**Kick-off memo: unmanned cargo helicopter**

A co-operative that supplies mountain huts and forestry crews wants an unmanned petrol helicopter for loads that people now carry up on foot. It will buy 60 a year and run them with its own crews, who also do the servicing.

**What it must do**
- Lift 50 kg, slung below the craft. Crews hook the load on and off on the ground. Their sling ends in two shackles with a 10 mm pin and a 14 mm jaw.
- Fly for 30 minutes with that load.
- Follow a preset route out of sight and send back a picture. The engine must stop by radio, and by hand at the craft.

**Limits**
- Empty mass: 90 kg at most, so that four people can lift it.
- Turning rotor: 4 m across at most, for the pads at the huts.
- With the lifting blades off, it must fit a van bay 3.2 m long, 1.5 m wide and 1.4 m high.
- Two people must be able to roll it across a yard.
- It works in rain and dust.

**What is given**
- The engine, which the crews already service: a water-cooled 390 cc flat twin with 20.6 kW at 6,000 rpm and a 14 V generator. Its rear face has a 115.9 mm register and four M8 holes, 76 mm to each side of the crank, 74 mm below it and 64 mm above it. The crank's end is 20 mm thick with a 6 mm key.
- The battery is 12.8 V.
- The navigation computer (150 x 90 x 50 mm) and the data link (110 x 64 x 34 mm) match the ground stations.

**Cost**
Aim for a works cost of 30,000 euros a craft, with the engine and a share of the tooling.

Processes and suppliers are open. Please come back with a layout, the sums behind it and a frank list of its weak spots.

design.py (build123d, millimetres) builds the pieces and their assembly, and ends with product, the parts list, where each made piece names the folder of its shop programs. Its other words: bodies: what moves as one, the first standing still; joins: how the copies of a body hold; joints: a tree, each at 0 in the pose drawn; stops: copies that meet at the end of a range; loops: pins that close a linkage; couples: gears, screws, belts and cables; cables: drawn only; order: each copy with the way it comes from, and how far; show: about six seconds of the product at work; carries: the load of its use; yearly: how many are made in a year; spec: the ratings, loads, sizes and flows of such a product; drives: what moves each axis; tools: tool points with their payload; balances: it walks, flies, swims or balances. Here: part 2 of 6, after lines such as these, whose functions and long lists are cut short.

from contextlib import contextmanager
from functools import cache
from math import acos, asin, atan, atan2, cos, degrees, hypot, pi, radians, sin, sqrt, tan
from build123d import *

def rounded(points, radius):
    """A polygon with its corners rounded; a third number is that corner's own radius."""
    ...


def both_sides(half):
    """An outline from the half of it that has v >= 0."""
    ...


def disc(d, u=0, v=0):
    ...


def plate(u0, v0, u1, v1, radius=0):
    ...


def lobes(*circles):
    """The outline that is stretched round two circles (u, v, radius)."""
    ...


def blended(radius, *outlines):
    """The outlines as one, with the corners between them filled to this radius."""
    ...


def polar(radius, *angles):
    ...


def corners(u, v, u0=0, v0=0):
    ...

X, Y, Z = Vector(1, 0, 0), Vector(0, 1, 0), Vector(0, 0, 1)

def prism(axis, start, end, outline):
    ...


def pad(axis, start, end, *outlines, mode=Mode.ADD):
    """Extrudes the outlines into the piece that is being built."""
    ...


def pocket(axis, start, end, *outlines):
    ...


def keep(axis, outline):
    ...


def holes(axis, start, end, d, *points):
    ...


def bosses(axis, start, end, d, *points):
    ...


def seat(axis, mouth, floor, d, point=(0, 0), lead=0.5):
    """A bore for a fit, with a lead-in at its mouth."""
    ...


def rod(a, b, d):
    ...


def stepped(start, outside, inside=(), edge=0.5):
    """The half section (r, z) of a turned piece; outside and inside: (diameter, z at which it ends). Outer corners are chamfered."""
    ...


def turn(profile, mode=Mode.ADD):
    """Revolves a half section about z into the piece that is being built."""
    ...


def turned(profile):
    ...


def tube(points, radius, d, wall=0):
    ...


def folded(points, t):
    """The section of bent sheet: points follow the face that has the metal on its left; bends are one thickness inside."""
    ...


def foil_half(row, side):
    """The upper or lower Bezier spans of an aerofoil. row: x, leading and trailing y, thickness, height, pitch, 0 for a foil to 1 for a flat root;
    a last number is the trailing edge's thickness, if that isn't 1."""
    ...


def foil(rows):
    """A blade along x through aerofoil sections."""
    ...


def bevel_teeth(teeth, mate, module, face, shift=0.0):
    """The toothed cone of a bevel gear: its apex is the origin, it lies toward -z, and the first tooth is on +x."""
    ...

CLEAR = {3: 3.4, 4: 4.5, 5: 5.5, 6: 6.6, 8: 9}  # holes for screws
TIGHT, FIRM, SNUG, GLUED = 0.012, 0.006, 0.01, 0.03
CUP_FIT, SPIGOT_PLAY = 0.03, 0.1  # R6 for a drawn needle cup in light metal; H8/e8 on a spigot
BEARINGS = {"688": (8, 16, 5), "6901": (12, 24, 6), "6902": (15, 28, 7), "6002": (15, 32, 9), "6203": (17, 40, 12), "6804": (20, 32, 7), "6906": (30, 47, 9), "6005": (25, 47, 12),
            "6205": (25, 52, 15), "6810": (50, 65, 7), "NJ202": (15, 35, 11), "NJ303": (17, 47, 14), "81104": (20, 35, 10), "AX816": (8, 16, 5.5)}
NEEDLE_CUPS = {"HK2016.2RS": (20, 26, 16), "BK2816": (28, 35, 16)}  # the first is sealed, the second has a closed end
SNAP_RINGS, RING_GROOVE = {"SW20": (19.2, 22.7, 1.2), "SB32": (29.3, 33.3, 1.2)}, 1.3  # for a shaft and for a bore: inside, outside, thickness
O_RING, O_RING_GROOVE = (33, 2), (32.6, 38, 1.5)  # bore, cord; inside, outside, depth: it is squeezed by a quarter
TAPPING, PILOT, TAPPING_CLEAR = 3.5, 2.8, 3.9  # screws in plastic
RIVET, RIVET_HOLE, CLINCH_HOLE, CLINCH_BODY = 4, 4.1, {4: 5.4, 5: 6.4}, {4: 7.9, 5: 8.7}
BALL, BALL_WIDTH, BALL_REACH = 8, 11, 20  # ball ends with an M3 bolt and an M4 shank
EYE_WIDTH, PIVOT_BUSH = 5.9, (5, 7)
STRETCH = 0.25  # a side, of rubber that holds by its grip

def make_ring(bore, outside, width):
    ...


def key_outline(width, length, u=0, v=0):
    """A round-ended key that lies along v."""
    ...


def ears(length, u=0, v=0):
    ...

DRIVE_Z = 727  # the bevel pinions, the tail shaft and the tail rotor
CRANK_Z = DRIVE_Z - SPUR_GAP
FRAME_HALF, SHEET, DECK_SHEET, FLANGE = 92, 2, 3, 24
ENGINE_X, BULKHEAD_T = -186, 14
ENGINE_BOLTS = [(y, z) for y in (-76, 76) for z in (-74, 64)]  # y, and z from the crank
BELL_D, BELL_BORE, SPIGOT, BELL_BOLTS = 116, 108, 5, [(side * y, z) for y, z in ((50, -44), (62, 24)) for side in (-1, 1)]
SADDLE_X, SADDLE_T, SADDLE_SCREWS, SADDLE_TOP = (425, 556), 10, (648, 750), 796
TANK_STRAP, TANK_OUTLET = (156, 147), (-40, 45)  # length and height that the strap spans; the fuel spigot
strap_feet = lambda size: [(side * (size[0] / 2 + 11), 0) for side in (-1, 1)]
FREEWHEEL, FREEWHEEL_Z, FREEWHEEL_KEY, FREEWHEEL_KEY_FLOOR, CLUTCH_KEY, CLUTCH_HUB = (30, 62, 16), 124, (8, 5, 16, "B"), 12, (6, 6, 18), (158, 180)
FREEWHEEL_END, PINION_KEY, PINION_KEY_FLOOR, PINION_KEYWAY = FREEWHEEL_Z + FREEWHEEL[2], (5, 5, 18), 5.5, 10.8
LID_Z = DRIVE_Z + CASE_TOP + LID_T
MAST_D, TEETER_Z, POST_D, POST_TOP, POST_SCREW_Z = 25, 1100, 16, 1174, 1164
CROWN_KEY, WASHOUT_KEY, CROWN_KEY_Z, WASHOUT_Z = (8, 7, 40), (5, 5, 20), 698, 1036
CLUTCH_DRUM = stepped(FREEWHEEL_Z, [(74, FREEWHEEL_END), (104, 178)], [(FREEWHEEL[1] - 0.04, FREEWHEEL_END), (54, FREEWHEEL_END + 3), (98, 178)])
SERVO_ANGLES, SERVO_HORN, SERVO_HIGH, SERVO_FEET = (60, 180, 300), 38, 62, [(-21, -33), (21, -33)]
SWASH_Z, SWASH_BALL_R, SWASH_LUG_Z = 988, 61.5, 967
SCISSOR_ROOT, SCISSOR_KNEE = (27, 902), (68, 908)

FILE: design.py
@cache
def make_freewheel():
    with BuildPart() as freewheel:
        add(make_ring(*FREEWHEEL))
        pocket("z", 0, FREEWHEEL[2], plate(0, -FREEWHEEL_KEY[0] / 2, FREEWHEEL_KEY_FLOOR + FREEWHEEL_KEY[1] + 0.1, FREEWHEEL_KEY[0] / 2))
    return freewheel.part


@cache
def make_clutch_drum():
    with BuildPart() as drum:
        turn(CLUTCH_DRUM)
        holes("z", FREEWHEEL_END, FREEWHEEL_END + 3, 9, *polar(43, *range(0, 360, 60)))
    return drum.part


@cache
def make_clutch_shoes():
    """Three lined shoes on their pivot plate, thrown out against the drum."""
    with BuildPart() as clutch:
        bosses("z", 146, 172, 98)
        holes("z", 146, 172, 66)
        pocket("z", 146, 172, *[Rot(0, 0, a) * plate(20, -7, 60, 7) for a in (0, 120, 240)])
        bosses("z", 172, 176, 90)
        bosses("z", *CLUTCH_HUB, 34)
        add([rod((*p, 152), (*q, 152), 7) for a in (0, 120, 240) for p, q in [polar(38, a - 25, a + 25)]])
        holes("z", *CLUTCH_HUB, 20)
        pocket("z", *CLUTCH_HUB, plate(0, -3, 12.8, 3))
    return clutch.part


@cache
def make_swash_servo():
    with BuildPart() as servo:
        pad("z", -58, -9, plate(-15, -SERVO_HIGH, 15, 17, 4))
        bosses("z", -9, -7, 24)
        pad("y", -SERVO_HIGH, 4 - SERVO_HIGH, plate(-26, -45, 26, -21, 4))
        holes("y", -SERVO_HIGH, 4 - SERVO_HIGH, CLEAR[4], *SERVO_FEET)
        bosses("z", -64, -58, 12, (0, -30))
        holes("z", -20, -7, 10.06)
    return servo.part


@cache
def make_servo_horn(reach, tap, thick=6):
    with BuildPart() as horn:
        pad("z", -thick, 0, lobes((0, 0, 8), (reach, 0, 4.5)))
        bosses("z", -19.9, -thick, 10)
        holes("z", -thick, 0, tap, (reach, 0))
    return horn.part


# ---------------------------------------------------------------- swashplate and washout
SWASH_BEARING_Z, DRIVE_BALL_R, MIXER_BALL = 977, 44, (-14, -45)
WASHOUT_ROD, WASHOUT_LINK, SLIDER_HALF, SLIDER_D, BOOT_STRETCH = 38, 52, 21, 35, 0.05
SWASH_SPHERE, SWASH_RACE = 35.5, (42, 16)  # spherical bearing with a polymer ball, which also slides on the mast


@cache
def make_swash_ball():
    with BuildPart() as ball:
        Sphere(SWASH_SPHERE / 2)
        keep("x", plate(-30, -10, 30, 10))
        holes("z", -20, 20, MAST_D)
    return ball.part


@cache
def make_swash_race():
    with BuildPart() as race:
        Cylinder(SWASH_RACE[0] / 2, SWASH_RACE[1])
        Sphere(SWASH_SPHERE / 2 + 0.03, mode=Mode.SUBTRACT)
    return race.part


@cache
def make_lower_swash_ring():
    """Its origin is the ball's centre."""
    lug, lift, reach = SWASH_LUG_Z - SWASH_Z, SWASH_BEARING_Z - SWASH_Z, SWASH_BALL_R - BALL_WIDTH / 2
    with BuildPart() as ring:
        pad("z", lug - 5, lug + 5, blended(5.5, disc(64), *[Rot(0, 0, a) * rounded([(20, -14), (reach, -5), (reach, 5), (20, 14)], 1) for a in (0, *SERVO_ANGLES)]))
        bosses("z", lug + 5, lift, 54)
        bosses("z", lift, SWASH_RACE[1] / 2, 50 - GLUED)
        seat("z", SWASH_RACE[1] / 2, -SWASH_RACE[1] / 2, SWASH_RACE[0] + GLUED)
        holes("z", lug - 5, 0, 41)
        add([Rot(0, 0, a) * rod((reach, 0, lug), (reach - 12, 0, lug), 3) for a in (0, *SERVO_ANGLES)], mode=Mode.SUBTRACT)
    return ring.part


@cache
def make_upper_swash_ring():
    lift, flat = SWASH_BEARING_Z - SWASH_Z, BALL_WIDTH / 2
    with BuildPart() as ring:
        pad("z", lift, 4.5, blended(5.5, disc(72), rounded(both_sides([(-DRIVE_BALL_R + flat, 5), (-28, 18), (28, 18), (DRIVE_BALL_R - flat, 5)]), 1),
                                    *[Rot(0, 0, a) * rounded([(-26, -20), (MIXER_BALL[0] - 5, MIXER_BALL[1] + flat), (MIXER_BALL[0] + 5, MIXER_BALL[1] + flat), (6, -32)], 1) for a in (0, 180)]))
        seat("z", lift, lift + 7, 65 + GLUED)
        holes("z", lift, 30, 57)
        for side in (-1, 1):
            holes("x", side * DRIVE_BALL_R, side * 25, 3)
            holes("y", side * MIXER_BALL[1], side * -20, 3, (side * MIXER_BALL[0], 0))
    return ring.part


@cache
def make_scissor_arm():
    reach = hypot(SCISSOR_KNEE[0] - SCISSOR_ROOT[0], SCISSOR_KNEE[1] - SCISSOR_ROOT[1])
    with BuildPart() as arm:
        pad("z", 0, 9.9, lobes((0, 0, 6), (reach, 0, 5)))
        holes("z", 0, 9.9, PIVOT_BUSH[1])
        holes("z", 0, 9.9, 4, (reach, 0))
    return arm.part


@cache
def make_washout_slider():
    with BuildPart() as slider:
        pad("z", -14, 14, disc(SLIDER_D))
        pad("z", -7, 7, blended(5.5, disc(SLIDER_D), rounded(both_sides([(-13, 10), (-6, SLIDER_HALF), (6, SLIDER_HALF), (13, 10)]), 1)))
        seat("z", 14, -14, MAST_D)
        pocket("z", -14, 14, plate(0, -2.53, 14.8, 2.53))
        holes("y", -SLIDER_HALF, SLIDER_HALF, 4)
    return slider.part


@cache
def make_washout_arm():
    """The near arm, about the mast's axis."""
    inner, outer, ball, eye = -SLIDER_HALF - 0.05, -SLIDER_HALF - 9.95, -BALL_WIDTH / 2, -EYE_WIDTH / 2 - 0.05
    with BuildPart() as arm:
        pad("z", -5.5, 5.5, rounded([(-WASHOUT_ROD - 4.5, ball), (-WASHOUT_ROD + 7, ball), (-14, inner, 8), (WASHOUT_LINK - 5, inner, 5), (WASHOUT_LINK - 5, eye), (WASHOUT_LINK + 5, eye), (WASHOUT_LINK + 5, outer + 3, 9),
                                 (8, outer, 20), (-16, outer, 8), (-WASHOUT_ROD + 5.5, ball - 8, 4.2), (-WASHOUT_ROD - 4.5, ball - 8)], 1))
        holes("y", outer, inner, PIVOT_BUSH[1])
        holes("y", ball - 8, ball, CLEAR[3], (-WASHOUT_ROD, 0))
        holes("y", eye - 12, eye, 4, (WASHOUT_LINK, 0))
    return arm.part


@cache
def make_mast_boot():
    bore = (1 - BOOT_STRETCH) * MAST_D / 2
    return turned([(bore, 0), *[(14 + 2.5 * (k % 2), 2.4 * k) for k in range(11)], (bore, 24)])


@cache
def make_slider_boot():
    """It hangs from the washout slider's lower boss, whose face is z = 0."""
    bore = (1 - BOOT_STRETCH) * SLIDER_D / 2
    return turned([(15, -11), *[(17 + 2.5 * (k % 2), 2.4 * k - 11) for k in range(8)], (bore, 5.8), (bore, 0), (15, 0)])


# ---------------------------------------------------------------- hub, grips and blades; x runs along the blade from the mast
BLADE_RISE, TEETER_POSE, TEETER_RANGE = 34, -0.8, 3  # at the teeter's stops the tips still pass over the tail rotor
HUB_END, HUB_HALF, HUB_NECK, HUB_BOSS, HUB_SLOT, HUB_WINDOW, DAMPER_X, DAMPER_Z = 118, 22.95, 17.45, 27.95, 12.6, (27, 51), 17.5, 35
TEETER_BUSH, TEETER_WASHER, STOP_WEB, SPINDLE_BOLT, SPINDLE_BOLT_X = (12, 14, 15), (12, 24, 1.5), 5, (10, 35), 68
TEETER_SHIM = (12, 18, 1)  # DIN 988, under the teeter bolt's head: its thickness is picked at assembly to leave the hub 0.05 to 0.15 of end play
GRIP_WASHER, BLADE_BOLT, BLADE_BUSH, CONE_WASHER = (21, 32, 1.5), (12, 55), (12, 18, 35), (12, 24, 5)
GRIP_X, GRIP_HALF, GRIP_GAP, FORK_X, FORK_HALF, BLADE_BOLT_X, LAG_PIN_X = (HUB_END + GRIP_WASHER[2] + 0.1, 236), 20, 35.2, 190, 22.5, 220, 203
THRUST_X, NIPPLE_X, ARM_SCREWS, ARM_Y = 158, 146, [(139, 0), (153, 0)], (-30, -38)
MIXER_ENDS, MIXER_T = (-17.5, 25), 5.9
ROTOR_R, CHORD, BLADE_PITCH = 1800, 135, 3
# Each blade pulls with 22 kN on its spindle's collar; the needles run on the shank and on the journal beyond the collar
SPINDLE_D, JOURNAL_D, COLLAR = 19.97, 27.97, (THRUST_X + BEARINGS["81104"][2], THRUST_X + 15)
SPINDLE = stepped(HUB_WINDOW[1] + 1, [(SPINDLE_D, COLLAR[0]), (33, COLLAR[1]), (JOURNAL_D, FORK_X - 2.5)])
# x, leading y, trailing y, thickness, height, pitch, flatness. The blades are drawn as they are made, without the sag that their weight gives them at rest
BLADE = [(195, -26, 26, GRIP_GAP - 0.1, 0, 0, 1), (256, -28, 28, GRIP_GAP - 0.1, 0, 0, 1), (330, -31, 40, 26, 0, 1.5, 0.4),
         *[(x, -34, CHORD - 34, t, 0, BLADE_PITCH, 0) for x, t in ((470, 19), (1740, 14.5))], (ROTOR_R, -14, CHORD - 36, 9, 0, BLADE_PITCH, 0)]
# Two shells are bonded round a spar, which carries the pull to the bush and brings the weight forward, and round the foam behind it
BLADE_SKIN, SPAR_Z, BOND = 1.1, (-4.5, 5.5), 0.1
SPAR = [(198, -22), (256, -22), (470, -23, 200), (1735, -16), (1735, -2), (470, 6, 200), (330, 10, 200), (256, 22, 60), (198, 22)]
BLADE_CORE = [(285, 0), (470, 0), (1735, -6), (1735, 72), (470, 78), (330, 33), (285, 27)]
BLADE_HOLES = [(BLADE_BUSH[1], BLADE_BOLT_X), (CLEAR[4], LAG_PIN_X)]


@cache
def make_hub():
    """Its origin is the teeter bolt. The ends of the slot in its top web stop the teeter against the mast."""
    low, high, lean = BLADE_RISE - 17, BLADE_RISE + 17, radians(TEETER_RANGE)
    stop, (web, end) = high * tan(lean) + (POST_D - 0.03) / 2 / cos(lean), HUB_WINDOW
    with BuildPart() as hub:
        pad("y", -HUB_HALF, HUB_HALF, rounded([(-HUB_END, low), (-40, low, 25), (-8, -13, 10), (8, -13, 10), (40, low, 25), (HUB_END, low), (HUB_END, high), (-HUB_END, high)], 2))
        keep("z", rounded(both_sides([(-HUB_END, HUB_NECK), (-56, HUB_NECK, 8.5), (-49, HUB_HALF), (49, HUB_HALF), (56, HUB_NECK, 8.5), (HUB_END, HUB_NECK)]), 0))
        bosses("y", -HUB_BOSS, HUB_BOSS, TEETER_WASHER[1])
        pocket("z", -20, high - STOP_WEB, plate(-end, -HUB_SLOT, end, HUB_SLOT, 5.5))
        pocket("z", 0, high, Rot(0, 0, 90) * key_outline(POST_D + 0.4, 2 * stop), *[plate(side * web, -HUB_SLOT, side * end, HUB_SLOT, 5.5) for side in (-1, 1)])
        holes("y", -30, 30, TEETER_BUSH[1])
        holes("y", -30, 30, SPINDLE_BOLT[0], (-SPINDLE_BOLT_X, BLADE_RISE), (SPINDLE_BOLT_X, BLADE_RISE))
        holes("y", -30, 0, CLEAR[6], (-DAMPER_X, DAMPER_Z), (DAMPER_X, DAMPER_Z))
        holes("y", 0, 30, 6, (-DAMPER_X, DAMPER_Z), (DAMPER_X, DAMPER_Z))
        for side in (-1, 1):
            seat("x", side * HUB_END, side * (end - 6), round(SPINDLE_D), (0, BLADE_RISE))
    return hub.part


@cache
def make_spindle():
    with BuildPart() as spindle:
        turn(SPINDLE)
        holes("y", -20, 20, SPINDLE_BOLT[0], (0, SPINDLE_BOLT_X))
    return spindle.part


def chamfered(wide, high, corner):
    """A rectangle of these half sizes with its corners cut off."""
    return rounded(both_sides([(-wide, high - corner), (corner - wide, high), (wide - corner, high), (wide, high - corner)]), 0)


@cache
def make_blade_grip():
    (root, tip), (_, root_cup, cup_width), flange = GRIP_X, NEEDLE_CUPS["HK2016.2RS"], FORK_HALF + 3.5
    with BuildPart() as grip:
        pad("y", -FORK_HALF, FORK_HALF, rounded(both_sides([(root, GRIP_HALF), (162, GRIP_HALF, 4.5), (166, FORK_HALF), (FORK_X - 10, FORK_HALF, 4.5), (FORK_X - 6, flange), (FORK_X, flange),
                                                            (FORK_X + 4, FORK_HALF, 4.5), (tip, FORK_HALF)]), 0))
        keep("z", rounded(both_sides([(root, GRIP_HALF), (164, GRIP_HALF, 8.5), (170, FORK_HALF), (tip, FORK_HALF, 14)]), 0))
        pocket("x", root, THRUST_X + 2, disc(80) - chamfered(GRIP_HALF, GRIP_HALF, 8))
        pocket("y", -30, 30, plate(FORK_X, -GRIP_GAP / 2, 300, GRIP_GAP / 2, 4.5))
        seat("x", root, root + cup_width, root_cup - CUP_FIT)
        holes("x", root, THRUST_X, 21)
        holes("x", THRUST_X, FORK_X + 10, NEEDLE_CUPS["BK2816"][1] - CUP_FIT)
        holes("z", -30, 30, BLADE_BOLT[0], (BLADE_BOLT_X, 0))
        holes("z", -30, 30, CLEAR[4], (LAG_PIN_X, 0))
        holes("y", -GRIP_HALF, 0, 5, *ARM_SCREWS)
        holes("y", 0, GRIP_HALF, 6, (NIPPLE_X, 0))
    return grip.part


@cache
def make_cone_washer():
    bore, outside, thick = CONE_WASHER
    return turned([(bore / 2, 0), (outside / 2, 0), (outside / 2, 1.5), (outside / 2 - 2.5, thick), (bore / 2, thick)])


@cache
def make_pitch_arm():
    with BuildPart() as arm:
        pad("y", *ARM_Y, rounded([(-8, -7, 6), (120, -14), (162, -11), (162, 11), (120, 14), (-8, 7, 6)], 4))
        pad("y", ARM_Y[0], -GRIP_HALF, plate(130, -10.5, 161, 10.5, 4))
        holes("y", ARM_Y[1], -GRIP_HALF, CLEAR[5], *ARM_SCREWS)
        holes("y", *ARM_Y, 4)
    return arm.part


@cache
def make_mixing_lever():
    with BuildPart() as lever:
        pad("y", -MIXER_T, 0, *[lobes((0, 0, 6), (x, 0, 4)) for x in MIXER_ENDS])
        holes("y", -MIXER_T, 0, PIVOT_BUSH[1])
        holes("y", -MIXER_T, 0, 3, *[(x, 0) for x in MIXER_ENDS])
    return lever.part


def half_foil(rows, side):
    """The part of a blade that lies above or below its chords."""
    halves = [foil_half(row, side) for row in rows]
    return Solid.make_loft([Wire([*(Edge.make_bezier(*poles) for poles in half), Edge.make_line(half[-1][-1], half[0][0])]) for half in halves], ruled=True)


def shell_rooms(rows, side, skin, spar, levels, hollow):
    """What a blade's shell leaves free, with draft: the seat of the spar, which lies between two levels, and the hollow behind it."""
    def drafted(outline, level):
        plan = Face(rounded(outline, 3).outer_wire().offset_2d(0.4))
        return Solid.extrude_taper(Pos(0, 0, -6 * side) * plan, Z * (level + 6 * side), 1)
    return [drafted(spar, levels[side > 0] + side * BOND), drafted(hollow, side * 16) & Pos(0, 0, -side * skin) * foil(rows)]


def blade_shell(rows, side, rooms, bores):
    with BuildPart() as shell:
        add(half_foil(rows, side))
        for room in rooms:
            add(room, mode=Mode.SUBTRACT)
        for d, x in bores:
            holes("z", -30, 30, d + 2 * BOND * (d > CLEAR[4]), (x, 0))
    return shell.part


def flat_spar(outline, levels, bores):
    with BuildPart() as spar:
        pad("z", *levels, rounded(outline, 3))
        for d, x in bores:
            holes("z", *levels, d, (x, 0))
    return spar.part


def blade_rooms(side):
    return shell_rooms(BLADE, side, BLADE_SKIN, SPAR, SPAR_Z, BLADE_CORE)


@cache
def make_blade_shell(side):
    return blade_shell(BLADE, side, blade_rooms(side), BLADE_HOLES)


@cache
def make_blade_spar():
    return flat_spar(SPAR, SPAR_Z, BLADE_HOLES)


@cache
def make_blade_core():
    """Its flat nose butts on the spar."""
    with BuildPart() as core:
        pad("z", -20, 20, rounded(BLADE_CORE, 3) - rounded(SPAR, 3))
        for side in (-1, 1):
            add(Pos(0, 0, side * (BLADE_SKIN + BOND)) * foil(BLADE), mode=Mode.INTERSECT)
    return core.part


# ---------------------------------------------------------------- stabiliser; its origin is the bar's middle
BAR_Z, BAR_D, BAR_HALF, ROCK_RANGE = 1194, 8, 470, 12
SEESAW, SEESAW_LINK, YOKE_HALF, PADDLE_SCREWS = (12, 56, 10), 44, 11, (424, 434)
YOKE_WINDOW = YOKE_HALF * tan(radians(ROCK_RANGE)) + SEESAW[2] / cos(radians(ROCK_RANGE))
BAR_SLEEVE_BORE, ARM_PIN, ARM_PIN_Y = BAR_D + 0.1, (3, 18), SEESAW[1] + 8.5  # a pin clocks each arm to the paddles
BAR_SLEEVE = stepped(72, [(13, 122), (17, 147)], [(BAR_SLEEVE_BORE, 147)])
PADDLE = [(416, -9, 9, 15, 0, 0, 1), (440, -10, 10, 15, 0, 0, 1), (462, -28, 52, 14, 0, 0, 0), (660, -28, 57, 11, 0, 0, 0), (676, -16, 54, 6, 0, 0, 0)]


@cache
def make_stabiliser_yoke():
    inner, foot = SEESAW[0] + 0.05, POST_TOP - 19 - BAR_Z
    with BuildPart() as yoke:
        pad("y", -YOKE_HALF, YOKE_HALF, rounded([(-13, foot), (13, foot), (13, -24, 6), (inner + 9.9, -15), (inner + 9.9, 9, 6), (28, 13), (23, 31, 7), (-23, 31, 7), (-28, 13), (-inner - 9.9, 9, 6), (-inner - 9.9, -15), (-13, -24, 6)], 3))
        pocket("y", -20, 20, plate(-inner, -YOKE_WINDOW, inner, YOKE_WINDOW))
        pocket("y", -20, 20, *[rounded([(side * x, z) for x, z in ((5, 17), (23, 17), (20, 27), (5, 27))], 2.6) for side in (-1, 1)])
        holes("y", -20, 20, 5.5, *corners(inner - 1.5, YOKE_WINDOW - 1.5))
        holes("x", -30, 30, PIVOT_BUSH[1])
        seat("z", foot, POST_TOP - BAR_Z, POST_D)
        holes("y", -20, 0, CLEAR[5], (0, POST_SCREW_Z - BAR_Z))
    return yoke.part


@cache
def make_seesaw():
    wide, long, high = SEESAW
    with BuildPart() as seesaw:
        Box(2 * wide, 2 * long, 2 * high)
        holes("y", -long, long, 9)
        holes("x", -wide, wide, 4)
        for side in (-1, 1):
            seat("y", side * long, side * (long - 5), 16 - SNUG, lead=0.3)
            holes("x", side * wide, 0, 3, (-side * SEESAW_LINK, 0))
    return seesaw.part


@cache
def make_paddle_arm():
    root, ball = -SEESAW[1] - 1, -BALL_WIDTH / 2
    with BuildPart() as arm:
        pad("z", -6.5, 6.5, rounded([(12, root), (-WASHOUT_ROD + 4, root, 8), (-WASHOUT_ROD + 4, ball), (-WASHOUT_ROD - 4, ball), (-WASHOUT_ROD - 4, root - 8, 14), (-9, root - 9, 6), (-7, root - 15), (12, root - 15)], 1.5))
        holes("y", root - 15, root, BAR_D)
        holes("x", -10, 12, ARM_PIN[0], (-ARM_PIN_Y, 0))
        holes("y", ball - 12, ball, 3, (-WASHOUT_ROD, 0))
    return arm.part


@cache
def make_stabiliser_bar():
    with BuildPart() as bar:
        bosses("y", -BAR_HALF, BAR_HALF, BAR_D)
        holes("z", -BAR_D, BAR_D, CLEAR[3], *[(0, side * y) for y in PADDLE_SCREWS for side in (-1, 1)])
        holes("x", -BAR_D, BAR_D, ARM_PIN[0], (-ARM_PIN_Y, 0), (ARM_PIN_Y, 0))
    return bar.part


@cache
def make_bar_sleeve():
    return turned(BAR_SLEEVE)


@cache
def make_paddle():
    with BuildPart() as paddle:
        add(foil(PADDLE))
        holes("x", PADDLE[0][0], BAR_HALF + 2, BAR_D + 0.2)
        holes("z", -10, 10, CLEAR[3], *[(x, 0) for x in PADDLE_SCREWS])
    return paddle.part


# Link rods: M4 rolled on 3.6 wire. Lengths between the balls' centres:
ROD_WIRE, ROD_THREAD, ROD_SHORT = 3.6, 13, 9.5
LINK_RODS = {"Servo rod": SWASH_LUG_Z - LID_Z - SERVO_HIGH, "Mixer rod": TEETER_Z + BLADE_RISE - SWASH_Z, "Paddle rod": BAR_Z - WASHOUT_Z}


@cache
def make_link_rod(name):
    length = LINK_RODS[name] - 2 * ROD_SHORT
    return turned(stepped(-length, [(4, ROD_THREAD - length), (ROD_WIRE, -ROD_THREAD), (4, 0)], edge=0))


# ---------------------------------------------------------------- engine, exhaust, intake and cooling
HEAD_X, EXHAUST_PORT, INTAKE_PORT = (-122, -15), (174, -5), (-62, 166, 55)
STAY_Y, STAY_BOLTS, SUMP_X, SUMP_BOLTS = 80, [(-171, 50), (-171, 82)], -74, [(-30, -156), (30, -156)]
PUMP, PUMP_END, FLANGE_BOLTS, INTAKE_BOLTS = (-33, -98), -335, 22, 28
COOLANT_OUT, CRANK_END = (-155, 30, 110), 27.5
MUFFLER, MUFFLER_D, MUFFLER_HALF, MUFFLER_WALL, BAFFLE_Y = (-262, 452), 110, 128, 1, 44
PIPE_D, PIPE_WALL, PIPE_R, PIPE_FLANGE, GASKET, PIPE_DROP, OUTLET = 25, 1.5, 38, 4, 1, -7, (-28, -26)
PIPE_START = (ENGINE_X + HEAD_X[0] - GASKET, EXHAUST_PORT[0], CRANK_Z + EXHAUST_PORT[1])
PIPE_PATH = [PIPE_START, (-412, *PIPE_START[1:]), (MUFFLER[0], 170, MUFFLER[1] + PIPE_DROP), (MUFFLER[0], 85, MUFFLER[1] + PIPE_DROP)]
OUTLET_PATH = [(0, 10, 0), (0, 162, 0), (-36, 176, 0)]
INTAKE_X, PLENUM_Z, THROTTLE_X, THROTTLE_BORE, THROTTLE_SCREWS = ENGINE_X + INTAKE_PORT[0], 832, -210, 30, polar(27, 0, 180)
RUNNER = [(INTAKE_PORT[1], CRANK_Z + INTAKE_PORT[2]), (INTAKE_PORT[1], 812), (108, 868), (16, PLENUM_Z + 5)]
RADIATOR, RADIATOR_FOOT, RADIATOR_ANGLE, RADIATOR_BOLTS = (360, 2 * STAY_Y, 32), (-680, 722), 24, (70, 290)
RADIATOR_STUD = 130  # for the covers
DUCT_SCREWS = [(x, side * 73) for x in (45, 250, 346) for side in (-1, 1)]
STAY_UNITS, STAY_UNIT_AT = {"Engine controller": (100, 70, 30), "Regulator": (70, 56, 26)}, (-470, 748)  # in the nose, which brings the weight under the mast
TRIM_WEIGHT, TRIM_AT, TRIM_SCREWS, TRIM_TAP = (40, 2 * STAY_Y, 30), (-710, 680), [(-10, 0), (10, 0)], 18  # nose ballast, so that the hub hovers clear of its teeter stops
RADIATOR_SPIGOTS = [(20, PUMP[0]), (338, COOLANT_OUT[1])]
radiator_place = lambda: Pos(RADIATOR_FOOT[0], 0, RADIATOR_FOOT[1]) * Rot(0, -RADIATOR_ANGLE, 0)
flipped = lambda half: [(v, u, *r) for u, v, *r in both_sides([(b, a, *r) for a, b, *r in half])]  # an outline from the half that has u >= 0


@cache
def make_engine():
    with BuildPart() as engine:
        pad("x", -150, 0, rounded(flipped([(55, 105), (90, 76), (90, -105), (58, -138)]), 10))
        pad("x", SUMP_X, 0, plate(-50, -170, 50, -120, 10))
        pad("x", -195, -150, rounded(flipped([(45, 100), (66, 60), (66, -60), (60, -120)]), 18))
        pad("y", -STAY_Y, STAY_Y, plate(-186, 38, -150, 94, 6))
        add(Solid.make_cone(62, 54, 30, Plane((-195, 0, 0), z_dir=-X)))
        bosses("x", -232, -225, 42)
        pad("x", -228, -225, *[Rot(0, 0, a) * plate(18, -2, 52, 2) for a in range(30, 390, 60)])
        bosses("x", -214, -195, 46, PUMP)
        bosses("x", PUMP_END, -214, 21, PUMP)
        add(Pos(PUMP_END + 26, *PUMP) * Sphere(18, mode=Mode.PRIVATE))  # thermostat
        add(rod(COOLANT_OUT, Vector(COOLANT_OUT) + Vector(0, 0, -22).rotate(Axis.Y, -RADIATOR_ANGLE), 19))
        bosses("x", -140, -20, 58, (-104, -118))  # starter
        for side in (-1, 1):
            pad("y", side * 85, side * 142, plate(-114, -70, -22, 44, 26))
            pad("y", side * 142, side * 205, plate(HEAD_X[0], -80, HEAD_X[1], 40, 8))
            pad("y", side * 205, side * 236, plate(-114, -72, -23, 10, 16))
            pad("y", side * 236, side * 245, plate(-104, -62, -33, 0, 16))
            pad("z", 40, INTAKE_PORT[2], plate(INTAKE_PORT[0] - 37, side * INTAKE_PORT[1] - 22, INTAKE_PORT[0] + 37, side * INTAKE_PORT[1] + 22, 8))
            add(rod((-92, side * 195, 20), (-92, side * 236, 48), 20))  # plug cap
            holes("x", HEAD_X[0], HEAD_X[0] + 30, PIPE_D - 2 * PIPE_WALL, (side * EXHAUST_PORT[0], EXHAUST_PORT[1]))
            holes("z", 30, INTAKE_PORT[2], 30, (INTAKE_PORT[0], side * INTAKE_PORT[1]))
        add([rod(a, b, d) for d, a, b in engine_taps()], mode=Mode.SUBTRACT)
        pad("x", 0, SPIGOT, disc(BELL_D - SPIGOT_PLAY) - disc(BELL_BORE))  # register
        holes("x", -120, 0, 20.1)
    return engine.part

def engine_taps():
    """The tapped holes of the engine: size, mouth, end."""
    taps = [(8, (0, y, z), -X) for y, z in ENGINE_BOLTS] + [(6, (SUMP_X, y, z), X) for y, z in SUMP_BOLTS]
    for side, way in corners(1, 1):
        taps += [(6, (HEAD_X[0], side * EXHAUST_PORT[0] + way * FLANGE_BOLTS, EXHAUST_PORT[1]), X), (6, (INTAKE_PORT[0] + way * INTAKE_BOLTS, side * INTAKE_PORT[1], INTAKE_PORT[2]), -Z),
                 (6, (STAY_BOLTS[way > 0][0], side * STAY_Y, STAY_BOLTS[way > 0][1]), -Y * side)]
    return [(d, Vector(mouth), Vector(mouth) + way * 2.5 * d) for d, mouth, way in taps]


@cache
def make_crankshaft():
    """What stands out of the engine, and its rear journal."""
    with BuildPart() as crank:
        bosses("x", -119.9, 0.1, 20)
        bosses("x", 0.1, 6, 28)
        bosses("x", 6, CRANK_END, 20.02)
        pocket("z", 6.5, 11, Rot(0, 0, 90) * key_outline(CLUTCH_KEY[0], CLUTCH_KEY[2], 0, -17))
        holes("x", CRANK_END - 22, CRANK_END, 8)
    return crank.part


@cache
def make_muffler_shell():
    with BuildPart() as shell:
        bosses("y", -MUFFLER_HALF, MUFFLER_HALF, MUFFLER_D)
        holes("y", -MUFFLER_HALF, MUFFLER_HALF, MUFFLER_D - 2 * MUFFLER_WALL)
    return shell.part


def muffler_disc(*bores):
    with BuildPart() as wall:
        bosses("y", -MUFFLER_WALL / 2, MUFFLER_WALL / 2, MUFFLER_D - 2 * MUFFLER_WALL - 0.2)
        for d, *points in bores:
            holes("y", -MUFFLER_WALL, MUFFLER_WALL, d, *points)
    return wall.part


@cache
def make_left_muffler_end():
    return muffler_disc((PIPE_D + 0.3, (0, PIPE_DROP)))


@cache
def make_right_muffler_end():
    return muffler_disc((PIPE_D + 0.3, (0, PIPE_DROP), OUTLET))


@cache
def make_muffler_baffle():
    return muffler_disc((PIPE_D + 0.3, OUTLET), (12, *polar(36, 20, 65, 110, 155, 290, 335)))


@cache
def make_muffler_hanger():
    with BuildPart() as hanger:
        pad("x", -2, 0, rounded(flipped([(52, 0, 0), (52, 8), (40, 30)]), 5))
        holes("x", -2, 0, CLEAR[6], *[(y, CRANK_Z + z - MUFFLER[1] - MUFFLER_D / 2) for y, z in SUMP_BOLTS])
    return hanger.part


def pipe_path(side):
    return [(x, side * y, z) for x, y, z in PIPE_PATH]


@cache
def make_right_pipe():
    return Part() + tube(pipe_path(1), PIPE_R, PIPE_D, PIPE_WALL)


@cache
def make_left_pipe():
    return Part() + tube(pipe_path(-1), PIPE_R, PIPE_D, PIPE_WALL)


@cache
def make_tail_pipe():
    return Part() + tube(OUTLET_PATH, PIPE_R, PIPE_D, PIPE_WALL)


def oval_flange(thick, bore):
    with BuildPart() as flange:
        pad("z", 0, thick, *[lobes((0, 0, 18), (side * FLANGE_BOLTS, 0, 8)) for side in (-1, 1)])
        holes("z", 0, thick, bore)
        holes("z", 0, thick, CLEAR[6], *polar(FLANGE_BOLTS, 0, 180))
    return flange.part


@cache
def make_pipe_flange():
    return oval_flange(PIPE_FLANGE, PIPE_D + 0.3)


@cache
def make_exhaust_gasket():
    return oval_flange(GASKET, PIPE_D - 2 * PIPE_WALL)


def manifold_mouths():
    """On each flange; z points into the manifold."""
    return [Pos(INTAKE_X, side * INTAKE_PORT[1], RUNNER[0][1]) for side in (-1, 1)] + [Pos(THROTTLE_X, 0, PLENUM_Z) * Rot(0, -90, 0)]


@cache
def make_intake_manifold():
    runners = lambda d: [tube([(INTAKE_X, side * y, z) for y, z in RUNNER], 45, d) for side in (-1, 1)]
    foot = RUNNER[0][1]
    with BuildPart() as manifold:
        add(runners(36))
        add(Solid.make_sphere(33, Plane((INTAKE_X, 0, PLENUM_Z), x_dir=-Z, z_dir=X)))
        bosses("x", INTAKE_X, THROTTLE_X, 38, (0, PLENUM_Z))
        pad("x", THROTTLE_X - 11, THROTTLE_X, *[lobes((0, PLENUM_Z, 22), (y, PLENUM_Z, 6)) for y, _ in THROTTLE_SCREWS])
        for side, way in corners(1, 1):
            pad("z", foot, foot + 8, lobes((INTAKE_X, side * INTAKE_PORT[1], 21), (INTAKE_X + way * INTAKE_BOLTS, side * INTAKE_PORT[1], 8)))
            holes("z", foot, foot + 8, 8.2, (INTAKE_X + way * INTAKE_BOLTS, side * INTAKE_PORT[1]))
        add([*runners(30), Solid.make_sphere(30, Plane((INTAKE_X, 0, PLENUM_Z), x_dir=-Z, z_dir=X))], mode=Mode.SUBTRACT)
        holes("x", INTAKE_X, THROTTLE_X, THROTTLE_BORE, (0, PLENUM_Z))
        holes("x", THROTTLE_X - 11, THROTTLE_X, PILOT, *[(y, PLENUM_Z) for y, _ in THROTTLE_SCREWS])
        add([place * make_ring(*O_RING_GROOVE) for place in manifold_mouths()], mode=Mode.SUBTRACT)
    return manifold.part


@cache
def make_throttle_body():
    with BuildPart() as body:
        pad("x", 0, 4, *[lobes((0, 0, 21), (y, 0, 6)) for y, _ in THROTTLE_SCREWS])
        bosses("x", 0, 52, 38)
        pad("z", 15, 48, plate(8, -16, 40, 16, 4))  # its servo
        holes("x", 0, 52, THROTTLE_BORE)
        holes("x", 0, 4, TAPPING_CLEAR, *THROTTLE_SCREWS)
        holes("z", -17.5, 30, 5.06, (22, 0))
    return body.part


@cache
def make_butterfly():
    with BuildPart() as valve:
        bosses("z", -17.4, 29.9, 5)
        bosses("x", -0.5, 0.5, THROTTLE_BORE - 0.2)
    return valve.part


@cache
def make_air_cleaner():
    return turned([(19, 0), (23, 0), (23, 12), (40, 12), (42, 14), (42, 36), (38, 40), (0, 40), (0, 34), (THROTTLE_BORE / 2, 34), (THROTTLE_BORE / 2, 10), (19, 10)])


@cache
def make_radiator():
    long, wide, deep = RADIATOR
    with BuildPart() as radiator:
        pad("z", -deep, 0, plate(0, -wide / 2, long, wide / 2, 5))
        pocket("z", -deep, 0, *[plate(34, y - 1.5, long - 44, y + 1.5) for y in range(-60, 61, 10)])  # air ways between the tubes
        bosses("z", -deep - 20, -deep, 19, *RADIATOR_SPIGOTS)
        bosses("x", long, long + 8, 22, (-40, -deep / 2))
        bosses("x", long + 8, long + 18, 29, (-40, -deep / 2))  # filler and pressure cap
        add([rod(a, b, d) for d, a, b in radiator_taps()], mode=Mode.SUBTRACT)
    return radiator.part


def radiator_taps():
    sides = [(6, (x, side * STAY_Y, -RADIATOR[2] / 2), (x, side * (STAY_Y - 14), -RADIATOR[2] / 2)) for x in (*RADIATOR_BOLTS, RADIATOR_STUD) for side in (-1, 1)]
    return sides + [(4, (x, y, 0), (x, y, -11)) for x, y in DUCT_SCREWS]


def on_radiator(x):
    """The x and z of a tapped hole in the radiator's side."""
    point = (radiator_place() * Pos(x, 0, -RADIATOR[2] / 2)).position
    return point.X, point.Z


def stay_holes():
    return [*map(on_radiator, RADIATOR_BOLTS), *[(ENGINE_X + x, CRANK_Z + z) for x, z in STAY_BOLTS]]


def trim_holes():
    return [(TRIM_AT[0] + x, TRIM_AT[1] + z) for x, z in TRIM_SCREWS]


@cache
def make_trim_weight():
    with BuildPart() as weight:
        Box(*TRIM_WEIGHT)
        for side in (-1, 1):
            holes("y", side * STAY_Y, side * (STAY_Y - TRIM_TAP), 6, *TRIM_SCREWS)
    return weight.part


@cache
def make_radiator_stay():
    front, rear, low, high, toe, heel = [(*p, 10) for p in stay_holes() + trim_holes()]
    with BuildPart() as stay:
        pad("y", -1.5, 1.5, lobes(front, low), lobes(front, rear), lobes(rear, high), lobes(low, high), rounded([p[:2] for p in (front, low, high, rear)], 0))
        pad("y", -1.5, 1.5, lobes(toe, front), lobes(toe, heel), lobes(heel, low), rounded([p[:2] for p in (toe, heel, low, front)], 0))
        holes("y", -2, 2, CLEAR[6], *stay_holes(), *trim_holes(), on_radiator(RADIATOR_STUD))
        holes("y", -2, 2, CLEAR[4], *[p for size in STAY_UNITS.values() for p in ears(size[0], *STAY_UNIT_AT)])
    return stay.part


# ---------------------------------------------------------------- fuel tank, 5 litres; its origin is on the tray under the filler
TANK_HALF, TANK_WALL, TANK_R, NECK_D, NECK_TOP, NECK_BORE, STRAP_WIDE, STRAP_SHEET = 125, 4, 18, 56, 197, 40, 20, 1.5
STRAP_Y = NECK_D / 2 + STRAP_WIDE / 2 + 0.3


@cache
def tank_body(wall=0):
    long, high = TANK_STRAP
    with BuildPart() as body:
        pad("x", wall - long / 2, long / 2 - wall, rounded(flipped([(TANK_HALF - wall, wall), (TANK_HALF - wall, high - 46 - 0.4 * wall), (TANK_HALF - 46 - 0.4 * wall, high - wall)]), TANK_R + 4 - wall))
        fillet(body.faces().filter_by(Axis.X).edges(), TANK_R - wall)
        bosses("z", high - 10, NECK_TOP - wall, NECK_D - 2 * wall)
        fillet(body.edges().group_by(Axis.Z)[-1], 7 - wall)
        if wall:
            fillet([edge for edge in body.edges().filter_by(GeomType.CIRCLE) if abs(edge.radius - NECK_D / 2 + wall) < 0.01 and edge.center().Z < high], wall)
    return body.part


@cache
def make_fuel_tank():
    with BuildPart() as tank:
        add(tank_body())
        add(tank_body(TANK_WALL), mode=Mode.SUBTRACT)
        holes("z", NECK_TOP - 10, NECK_TOP, NECK_BORE)
        holes("z", 0, 10, 10, TANK_OUTLET)
    return tank.part


@cache
def make_fuel_cap():
    with BuildPart() as cap:
        turn([(0, -14), (NECK_BORE / 2 - 2, -14), (NECK_BORE / 2 + 2 * STRETCH, -10), (NECK_BORE / 2 + 2 * STRETCH, 0), (39, 0), (39, 12), (33, 17), (14, 18), (12, 27), (0, 27)])
        holes("z", 0, 20, 12, *polar(42, *range(0, 360, 30)))
    return cap.part


@cache
def make_fuel_outlet():
    return turned(stepped(-16, [(8, -3), (16, 0), (10 + 2 * STRETCH, 8)], [(5, 8)]))


def strap(size):
    long, high = size
    foot = long / 2 + 18
    with BuildPart() as piece:
        pad("y", -STRAP_WIDE / 2, STRAP_WIDE / 2, folded([(-foot, 0), (-long / 2, 0), (-long / 2, high), (long / 2, high), (long / 2, 0), (foot, 0)], STRAP_SHEET))
        holes("z", 0, STRAP_SHEET, CLEAR[4], *strap_feet(size))
    return piece.part


@cache
def make_tank_strap():
    return strap(TANK_STRAP)


# ---------------------------------------------------------------- boom; its x runs along its own axis from the root
BOOM_ROOT, BOOM_END, BOOM_LENGTH, BOOM_HALF, BOOM_WALL, BOOM_BEND, BOOM_FLATS = (398, 705), (1798, DRIVE_Z), 1400, (81, 45.3), 0.8, 42, 12
BOOM_TILT = degrees(asin((BOOM_END[1] - BOOM_ROOT[1]) / BOOM_LENGTH))
TAIL_TUBE, TAIL_TUBE_X, COUPLING_X, HANGERS_X = (15, 1.5), (136, 1766), (110, 156), {"Front hanger": 660, "Middle hanger": 1230, "Rear hanger": 1489}
SHELF_X, SHELF_HALF, SHELF_SHEET, SHELF_SCREWS = (338, 566), 80, 3, [(x, y) for x in SADDLE_X for y in (-70, 70)]
HEADING_X, HEADING_Z, HEADING_SCREWS, HEADING_FEET, HEADING_FOOT = 1038, 787, corners(47, 25), (992, 1064), 2.1
PLUG_SCREWS = (1791, 30, 150, 210, 330)  # x, and angles round the boom
GPS_X, GPS_Z, GPS_SCREWS, GPS_FOOT = 1448, 830, polar(20, 90, 270), (HANGERS_X["Rear hanger"], 722)
boom_place = lambda: Pos(BOOM_ROOT[0], 0, BOOM_ROOT[1]) * Rot(0, -BOOM_TILT, 0)
boom_half = lambda x: BOOM_HALF[0] + (BOOM_HALF[1] - BOOM_HALF[0]) * (x - BOOM_ROOT[0]) / BOOM_LENGTH
boom_z = lambda x: BOOM_ROOT[1] + (x - BOOM_ROOT[0]) * tan(radians(BOOM_TILT))


def boom_section(half, more=0):
    step = 360 / BOOM_FLATS
    return rounded(polar((half + more) / cos(radians(step / 2)), *[step * (k + 0.5) for k in range(BOOM_FLATS)]), BOOM_BEND + BOOM_WALL + more)


@cache
def boom_body(more=0):
    return Solid.make_loft([(Plane.YZ.offset(x) * boom_section(half, more)).outer_wire() for x, half in zip((0, BOOM_LENGTH), BOOM_HALF)], ruled=True)


def on_boom(x, *angles, out=0):
    """Places on the boom's flats and on the crests between them, at angles from +y; their z points outward."""
    lean, bend = atan((BOOM_HALF[0] - BOOM_HALF[1]) / BOOM_LENGTH), BOOM_BEND + BOOM_WALL
    reach = lambda angle: bend + (boom_half(x) - bend) / cos(radians(angle % (360 / BOOM_FLATS)))
    return [boom_place() * Rot(a, 0, 0) * Location(Plane((x - BOOM_ROOT[0], reach(a), 0), z_dir=(sin(lean), cos(lean), 0))) * Pos(0, 0, out) for a in angles]


def bores(places, d, depth, above=3):
    return [place * rod((0, 0, above), (0, 0, -depth), d) for place in places]


def hanger_screws(name):
    return on_boom(HANGERS_X[name], 15, 165, out=0.02) if HANGERS_X[name] != GPS_FOOT[0] else []


def heading_rivets():
    return [place for x in HEADING_FEET for place in on_boom(x, 45, 135, out=HEADING_FOOT)]


@cache
def make_boom():
    with BuildPart() as boom:
        add(boom_body())
        add(boom_body(-BOOM_WALL), mode=Mode.SUBTRACT)
        holes("y", -90, 90, TAPPING_CLEAR, (hypot(GPS_FOOT[0] - BOOM_ROOT[0], boom_z(GPS_FOOT[0]) - BOOM_ROOT[1]), 0))
        for d, places in ((CLEAR[4], on_boom(*PLUG_SCREWS) + [place for x in SADDLE_X for place in on_boom(x, 0, 180)]), (RIVET_HOLE, heading_rivets()),
                          (TAPPING_CLEAR, [place for name in HANGERS_X for place in hanger_screws(name)])):
            add([boom_place().inverse() * bore for bore in bores(places, d, 5)], mode=Mode.SUBTRACT)
    return boom.part


def saddle(x):
    """It is bedded on the boom in epoxy paste, in a jig that takes its line from the tail shaft, and screwed to it from inside"""
    front = x - SADDLE_T / 2
    with BuildPart() as piece:
        pad("x", -SADDLE_T / 2, SADDLE_T / 2, rounded(flipped([(FRAME_HALF - 24, 617), (FRAME_HALF, 638), (FRAME_HALF, SADDLE_TOP)]), 5))
        pocket("x", -SADDLE_T, SADDLE_T, Pos(0, boom_z(front)) * boom_section(boom_half(front), 0.15))
        holes("x", -SADDLE_T, SADDLE_T, 18, (0, boom_z(front) - boom_half(front) + 7.5))  # room for the weld seam
        add(bores([Pos(-x, 0, 0) * place for place in on_boom(x, 0, 180)], 4, 1, above=20), mode=Mode.SUBTRACT)
        holes("z", SADDLE_TOP - 14, SADDLE_TOP, 4, *[(0, y) for u, y in SHELF_SCREWS if u == x])
        for side in (-1, 1):
            holes("y", side * FRAME_HALF, side * (FRAME_HALF - 15), 5, *[(0, z) for z in SADDLE_SCREWS])
    return piece.part


@cache
def make_front_saddle():
    return saddle(SADDLE_X[0])


@cache
def make_rear_saddle():
    return saddle(SADDLE_X[1])


@cache
def make_hanger(name):
    """A spoked bulkhead that carries a bearing of the tail shaft inside the boom; with its screws out, it is drawn out forward on the shaft"""
    x = HANGERS_X[name]
    with BuildPart() as hanger:
        add(boom_place() * boom_body(-BOOM_WALL - 0.1) & prism("x", x - 7, x + 7, plate(-100, 600, 100, 800)))
        holes("x", x - 3, x + 7, 2 * boom_half(x) - 8, (0, boom_z(x)))
        pocket("x", x - 7, x, *(disc(2 * boom_half(x) - 14, 0, boom_z(x)) - disc(44, 0, DRIVE_Z) - plate(-5, 600, 5, 800) - plate(-100, DRIVE_Z - 5, 100, DRIVE_Z + 5)).faces())
        bosses("x", x - 7, x + 4, 36, (0, DRIVE_Z))
        seat("x", x + 4, x - 3, BEARINGS["6902"][1] + 0.2, (0, DRIVE_Z))  # the bearing is bedded in epoxy, lined up by the shaft
        for side in (-1, 1) * (x == GPS_FOOT[0]):  # the antenna mount's screws go in here
            bosses("y", side * 38, side * (boom_half(x) - 2), 10, (x, boom_z(x)))
            holes("y", side * 40, side * 60, PILOT, (x, boom_z(x)))
        add(bores(hanger_screws(name), 10, 14, above=-BOOM_WALL - 0.6))
        add(bores(hanger_screws(name), PILOT, 15), mode=Mode.SUBTRACT)
        holes("x", x - 7, x, 24, (0, DRIVE_Z))
    return hanger.part


@cache
def make_tail_shaft():
    with BuildPart() as shaft:
        bosses("x", *TAIL_TUBE_X, TAIL_TUBE[0])
        holes("x", *TAIL_TUBE_X, TAIL_TUBE[0] - 2 * TAIL_TUBE[1])
        holes("y", -10, 10, 4, (TAIL_X - STUB_PIN, 0))
    return shaft.part


@cache
def make_shaft_coupling():
    return turned(stepped(0, [(32, 16), (29, 30), (32, COUPLING_X[1] - COUPLING_X[0])], [(TAIL_TUBE[0], COUPLING_X[1] - COUPLING_X[0])]))


@cache
def make_heading_mount():
    with BuildPart() as mount:
        pad("z", 760, HEADING_Z, plate(HEADING_X - 54, -33, HEADING_X + 54, 33, 6))
        holes("y", -40, 40, 7, *[(HEADING_X + x, 778) for x in range(-30, 31, 15)])
        add([boom_place() * boom_body(HEADING_FOOT) & prism("z", 754, 790, plate(x - 7, -70, x + 7, 70)) for x in HEADING_FEET])
        add(boom_place() * boom_body(0.1), mode=Mode.SUBTRACT)
        add(bores(heading_rivets(), RIVET_HOLE, 5), mode=Mode.SUBTRACT)
        holes("z", 760, HEADING_Z, PILOT, *[(HEADING_X + x, y) for x, y in HEADING_SCREWS])
    return mount.part


@cache
def make_heading_sensor():
    with BuildPart() as sensor:
        pad("y", -20, 20, rounded([(-46, 0, 0), (46, 0, 0), (30, 38), (-30, 38)], 8))
        pad("z", 0, 3, plate(-53, -30, 53, 30, 5))
        bosses("x", -62, -36, 15, (0, 13))
        holes("z", 0, 3, TAPPING_CLEAR, *HEADING_SCREWS)
    return sensor.part


@cache
def make_antenna_mount():
    front, rear, top, (x, z) = GPS_X - 50, GPS_X + 40, GPS_Z - 3, GPS_FOOT
    with BuildPart() as mount:
        pad("z", GPS_Z - 5, GPS_Z, plate(front - 6, -42, rear + 6, 42, 8))
        pad("z", 770, 784, plate(1232, -14, 1280, 14, 6))
        for side in (-1, 1):
            foot, knee = (x, side * 59, z), (GPS_X - 4, side * 46, 775)
            add([rod(a, b, d) for a, b, d in (((front, side * 35, top - 2), foot, 6.5), ((rear, side * 36, top - 2), foot, 6), ((front + 24, side * 34, top - 2), (x - 1, side * 47, 772), 5),
                                              (knee, (rear + 1, side * 48, 775), 4.6), ((front + 2, side * 28, top - 2), (1262, side * 7, 780), 5.5))])
            bosses("y", side * 48, side * 63, 17, GPS_FOOT)
        add(boom_place() * boom_body(0.1), mode=Mode.SUBTRACT)
        holes("y", -70, 70, TAPPING_CLEAR, (x, boom_z(x)))
        holes("z", GPS_Z - 5, GPS_Z, CLEAR[4], *[(GPS_X + u, v) for u, v in GPS_SCREWS])
    return mount.part


@cache
def make_satellite_antenna():
    with BuildPart() as antenna:
        turn([(0, 0), (36, 0), (34, 22), (0, 22)])
        fillet(antenna.edges().group_by(Axis.Z)[-1], 7)
        holes("z", 0, 8, 4, *GPS_SCREWS)
    return antenna.part


# ---------------------------------------------------------------- tail gearbox and rotor; the origin is where the two shafts meet
TAIL_X, TAIL_POSE, TAIL_HUB_Y, TAIL_R, TAIL_CHORD = 1832, 36, 118, 275, 50
TAIL_MODULE, TAIL_TEETH, TAIL_FACE, TAIL_GEAR_BACK, TAIL_KEY, TAIL_KEY_Z, TAIL_KEY_FLOOR = 1.5, (24, 20), 7, 30, (4, 4, 10), 23, 3.5
PLUG_FACE, PLUG_LENGTH, STUB_PIN, CASE_PILOT, GEAR_SHIM = 32, 30, 82, 39, (12, 16, 2)  # the pilot centres the tail case on the plug, and the shim sets the mesh
PLUG = stepped(-3, [(CASE_PILOT - 0.03, 0), (round(2 * (BOOM_HALF[1] - BOOM_WALL) - 0.2, 1), 16), (34, PLUG_LENGTH)], [(26, 0), (24 - SNUG, 6), (20, PLUG_LENGTH - 6), (24 - SNUG, PLUG_LENGTH)])
STUB = stepped(14, [(12 + FIRM, PLUG_FACE + PLUG_LENGTH), (15.6, TAIL_X - TAIL_TUBE_X[1]), (11.95, 100)])  # z runs forward
PLUG_PLACE = Location(Plane((TAIL_X - PLUG_FACE, 0, DRIVE_Z), x_dir=Y, z_dir=-X))
TAIL_CASE, CASE_EARS, TAIL_CAP_SCREWS, BRACKET_SCREWS = (26, 38), corners(15, 33), corners(19.5, 19.5), [(19, -21), (19, 6), (-15, -18)]
CAP_END, SLIDER_Y, SLIDER_KEY_Y, SPIDER_Y = 42, 54, 66, 74
OUTPUT_SHAFT = stepped(-TAIL_GEAR_BACK - 6, [(12 + FIRM, -14), (15.6, CAP_END - 8), (12 + FIRM, CAP_END), (11.97, TAIL_HUB_Y + 11)])
TAIL_HUB_END, TAIL_SPACER, TAIL_END_WASHER = 42, (8, 13, 0.5), (5.3, 10.5, 2)  # both pass the pull of grip and blade on to the screw in the hub
TAIL_HUB = stepped(-TAIL_HUB_END, [(7.98, -14), (10.5, -12), (22, 12), (10.5, 14), (7.98, TAIL_HUB_END)])
TAIL_GRIP, TAIL_GRIP_HALF, TAIL_FORK, TAIL_THRUST, TAIL_BOLT, TAIL_BALL = (14, 76), 11, (52, 16.2, 25), 31, 67, (25, 21.5)  # the fork: x, gap, height
TAIL_HORN, TAIL_SERVO, TAIL_LINK_Z, TAIL_SERVO_SCREWS = 22, (37, 5), 37, [(-22, 0), (21, 0)]
RING_BALL = (TAIL_SERVO[0] - TAIL_HORN, SLIDER_Y + 3.5, TAIL_LINK_Z)
TAIL_EDGE = 2.4  # a blunt trailing edge, so that the shells' moulds fill
TAIL_BLADE = [*[(x, -12.5, 12.5, TAIL_FORK[1] - 0.1, 0, 0, 1) for x in (55.5, 78)], *[(x, -15, TAIL_CHORD - 15, t, 0, 0, 0, TAIL_EDGE) for x, t in ((112, 7), (TAIL_R, 5.5))]]
# Two hollow shells are bonded round a steel spar, which carries the blade's pull of 3.7 kN to the bush
TAIL_SKIN, TAIL_SPAR_Z, TAIL_BUSH = 1.3, (-0.75, 0.75), (6, 9, 16)
TAIL_SPAR = [(57.5, -10, 6), (268, -10), (268, -2), (112, -1, 60), (78, 10, 10), (57.5, 10, 6)]
TAIL_HOLLOW = [(104, -5), (268, -5), (268, 19), (112, 19), (104, 15)]
TAIL_BLADE_HOLES = [(TAIL_BUSH[1], TAIL_BOLT)]


def keyway(z):
    pocket("x", TAIL_KEY_FLOOR, 10, key_outline(TAIL_KEY[0], TAIL_KEY[2], 0, z))


@cache
def make_boom_plug():
    with BuildPart() as plug:
        turn(PLUG)
        holes("z", 0, 16, 4, *CASE_EARS)
        holes("z", 0, 16, 18, *polar(31, 0, 180))
        add([PLUG_PLACE.inverse() * bore for bore in bores(on_boom(*PLUG_SCREWS), 4, 12)], mode=Mode.SUBTRACT)
    return plug.part


@cache
def make_stub_shaft():
    with BuildPart() as stub:
        turn(STUB)
        keyway(TAIL_KEY_Z)
        holes("y", -10, 10, 4, (0, STUB_PIN))
    return stub.part


@cache
def make_tail_gear(teeth):
    mate = sum(TAIL_TEETH) - teeth
    heel = -TAIL_MODULE * mate / 2 - 1
    with BuildPart() as gear:
        add(bevel_teeth(teeth, mate, TAIL_MODULE, TAIL_FACE))
        turn([(0, -TAIL_GEAR_BACK), (7.9, -TAIL_GEAR_BACK), (7.9, 1 - TAIL_GEAR_BACK), (11.5, 1 - TAIL_GEAR_BACK), (11.5, heel), (0, heel)])
        holes("z", -TAIL_GEAR_BACK, -14, 12)
        holes("z", -14, 0, 15.8)
        pocket("z", -TAIL_GEAR_BACK, -14, plate(0, -2, 7.8, 2))
    return gear.part


@cache
def make_tail_case():
    half, left = TAIL_CASE
    with BuildPart() as case:
        pad("y", -left, half, blended(4.5, plate(-PLUG_FACE + 1, -half, half, half, 4), plate(-PLUG_FACE, -38, -PLUG_FACE + 6, 38, 1)))
        keep("x", rounded(both_sides([(-left, half), (-21, half), (-19, 38), (19, 38), (21, half), (half, half)]), 0))
        seat("y", half, -TAIL_GEAR_BACK, 40)
        holes("y", -TAIL_GEAR_BACK, -TAIL_GEAR_BACK - 6, BEARINGS["6901"][1] - SNUG)
        holes("y", -TAIL_GEAR_BACK, -left, 20)
        holes("x", -PLUG_FACE, -4, CASE_PILOT)
        holes("x", -PLUG_FACE, -PLUG_FACE + 6, CLEAR[4], *CASE_EARS)
        holes("y", half - 12, half, 4, *TAIL_CAP_SCREWS)
        holes("x", half - 10, half, 3, *TAIL_SERVO_SCREWS)
        holes("z", -half, 9.5 - half, 4, *BRACKET_SCREWS)
    return case.part


@cache
def make_tail_cap():
    half = TAIL_CASE[0]
    with BuildPart() as cap:
        pad("z", half, half + 5, plate(-half + 1, -half + 1, half - 1, half - 1, 5))
        bosses("z", half - 3, half, 39.9)
        bosses("z", half + 5, CAP_END, 31)
        seat("z", half - 3, CAP_END - 2, BEARINGS["6901"][1] - SNUG)
        holes("z", half, CAP_END, 20)
        holes("z", half, half + 5, CLEAR[4], *TAIL_CAP_SCREWS)
    return cap.part


@cache
def make_output_shaft():
    with BuildPart() as shaft:
        turn(OUTPUT_SHAFT)
        keyway(-TAIL_KEY_Z)
        keyway(SLIDER_KEY_Y)
        holes("y", -10, 10, 4, (0, TAIL_HUB_Y))
    return shaft.part


@cache
def make_tail_slider():
    reach, flat = TAIL_BALL[0], TAIL_BALL[1] - BALL_WIDTH / 2
    with BuildPart() as slider:
        bosses("z", SLIDER_Y - 3, SLIDER_Y + 7, 20 + FIRM)
        pocket("z", SLIDER_Y - RING_GROOVE, SLIDER_Y, disc(30) - disc(SNAP_RINGS["SW20"][0]))
        bosses("z", SLIDER_Y + 7, SPIDER_Y - 4, 23)
        pad("z", SPIDER_Y - 4, SPIDER_Y + 4, blended(4.5, disc(24), *[Rot(0, 0, a) * rounded([(4, -7), (reach + 4, 4), (reach + 4, flat), (reach - 4, flat), (0, 8)], 1) for a in (0, 180)]))
        seat("z", SPIDER_Y + 4, SLIDER_Y - 3, 12)
        pocket("z", SLIDER_Y - 3, SPIDER_Y + 4, plate(0, -2.03, 7.8, 2.03))
        for side in (-1, 1):
            holes("y", side * flat, side * 5.5, 3, (side * reach, SPIDER_Y))
    return slider.part


@cache
def make_pitch_ring():
    x, y, top = RING_BALL[0], RING_BALL[1], RING_BALL[2] - BALL_WIDTH / 2
    with BuildPart() as ring:
        pad("y", SLIDER_Y - 1.5, SLIDER_Y + 10, blended(3.5, disc(38), plate(x - 4, 5, x + 4, top, 1)))
        seat("y", SLIDER_Y + 10, SLIDER_Y, BEARINGS["6804"][1] - SNUG)
        holes("y", SLIDER_Y + 7, SLIDER_Y + 7 + RING_GROOVE, SNAP_RINGS["SB32"][1])
        holes("y", SLIDER_Y - 2, SLIDER_Y, 29)
        holes("z", top - 11, top, 3, (x, y))
    return ring.part


@cache
def make_tail_hub():
    with BuildPart() as hub:
        turn(TAIL_HUB)
        holes("x", -12, 12, 12)
        holes("y", -12, 12, 4)
        for side in (-1, 1):
            holes("z", side * TAIL_HUB_END, side * (TAIL_HUB_END - 14), 5)
    return hub.part


@cache
def make_tail_grip():
    """x runs along the blade, z along the shaft, and +y is the leading side."""
    (root, tip), half, (fork, gap, high) = TAIL_GRIP, TAIL_GRIP_HALF, TAIL_FORK
    with BuildPart() as grip:
        pad("x", root, tip, chamfered(half, high / 2, 4))
        keep("y", rounded(both_sides([(root, half), (fork - 12, half, 6), (fork - 6, high / 2), (tip, high / 2)]), 0))
        bosses("y", half, TAIL_BALL[1] - BALL_WIDTH / 2, 7, (TAIL_BALL[0], 0))
        pocket("y", -20, 20, plate(fork, -gap / 2, 100, gap / 2, 3.2))
        seat("x", root, root + 5, 16 - SNUG, lead=0.3)
        holes("x", root, TAIL_THRUST, 12)
        holes("x", TAIL_THRUST, fork + 4, 16 + GLUED)
        holes("z", -high, high, TAIL_BUSH[0], (TAIL_BOLT, 0))
        holes("y", 5, 20, 3, (TAIL_BALL[0], 0))
    return grip.part


def tail_rooms(side):
    return shell_rooms(TAIL_BLADE, side, TAIL_SKIN, TAIL_SPAR, TAIL_SPAR_Z, TAIL_HOLLOW)


@cache
def make_tail_shell(side):
    return blade_shell(TAIL_BLADE, side, tail_rooms(side), TAIL_BLADE_HOLES)


@cache
def make_tail_spar():
    return flat_spar(TAIL_SPAR, TAIL_SPAR_Z, TAIL_BLADE_HOLES)


@cache
def make_tail_servo():
    half, (x, y) = TAIL_CASE[0], TAIL_SERVO
    with BuildPart() as servo:
        pad("z", -18, TAIL_LINK_Z - 10.5, plate(half, -17, half + 22, 16, 3))
        pad("x", half, half + 3, plate(-26, -5, 25, 5, 2))
        holes("x", half, half + 3, CLEAR[3], *TAIL_SERVO_SCREWS)
        holes("z", TAIL_LINK_Z - 23, TAIL_LINK_Z, 10.06, TAIL_SERVO)
    return servo.part


# ---------------------------------------------------------------- tail fairing, cone, fin, guard and aerials
FAIRING_WALL, FAIRING_TOP, CONE_X, CONE_SCREWS = 2, 782, 1834, [(1826, -14), (1826, 14)]
# x, half width, bottom, top, radius of the upper corners
FAIRING = [(1498, 56, 666, 779, 50), (1598, 54, 669, FAIRING_TOP, 40), (CONE_X, 49, 677, FAIRING_TOP, 28)]
CONE = [FAIRING[-1], (1860, 47, 679, FAIRING_TOP, 27), (1911, 38, 688, 780, 23), (1968, 22, 700, 776, 14)]
FAIRING_EDGE, CONE_EDGE = [(1551, 790), (1500, 712), (1650, 660), (1900, 660), (1900, 790)], [(1800, 660), (1893, 660), (1977, 790), (1800, 790)]
ROTOR_WINDOW, BRACKET_WINDOW = (TAIL_X + 4, DRIVE_Z + 8, 84), (1804, 1862, 22)
CASE_WINDOW = (1804, 700, 1858, 744)  # on the left
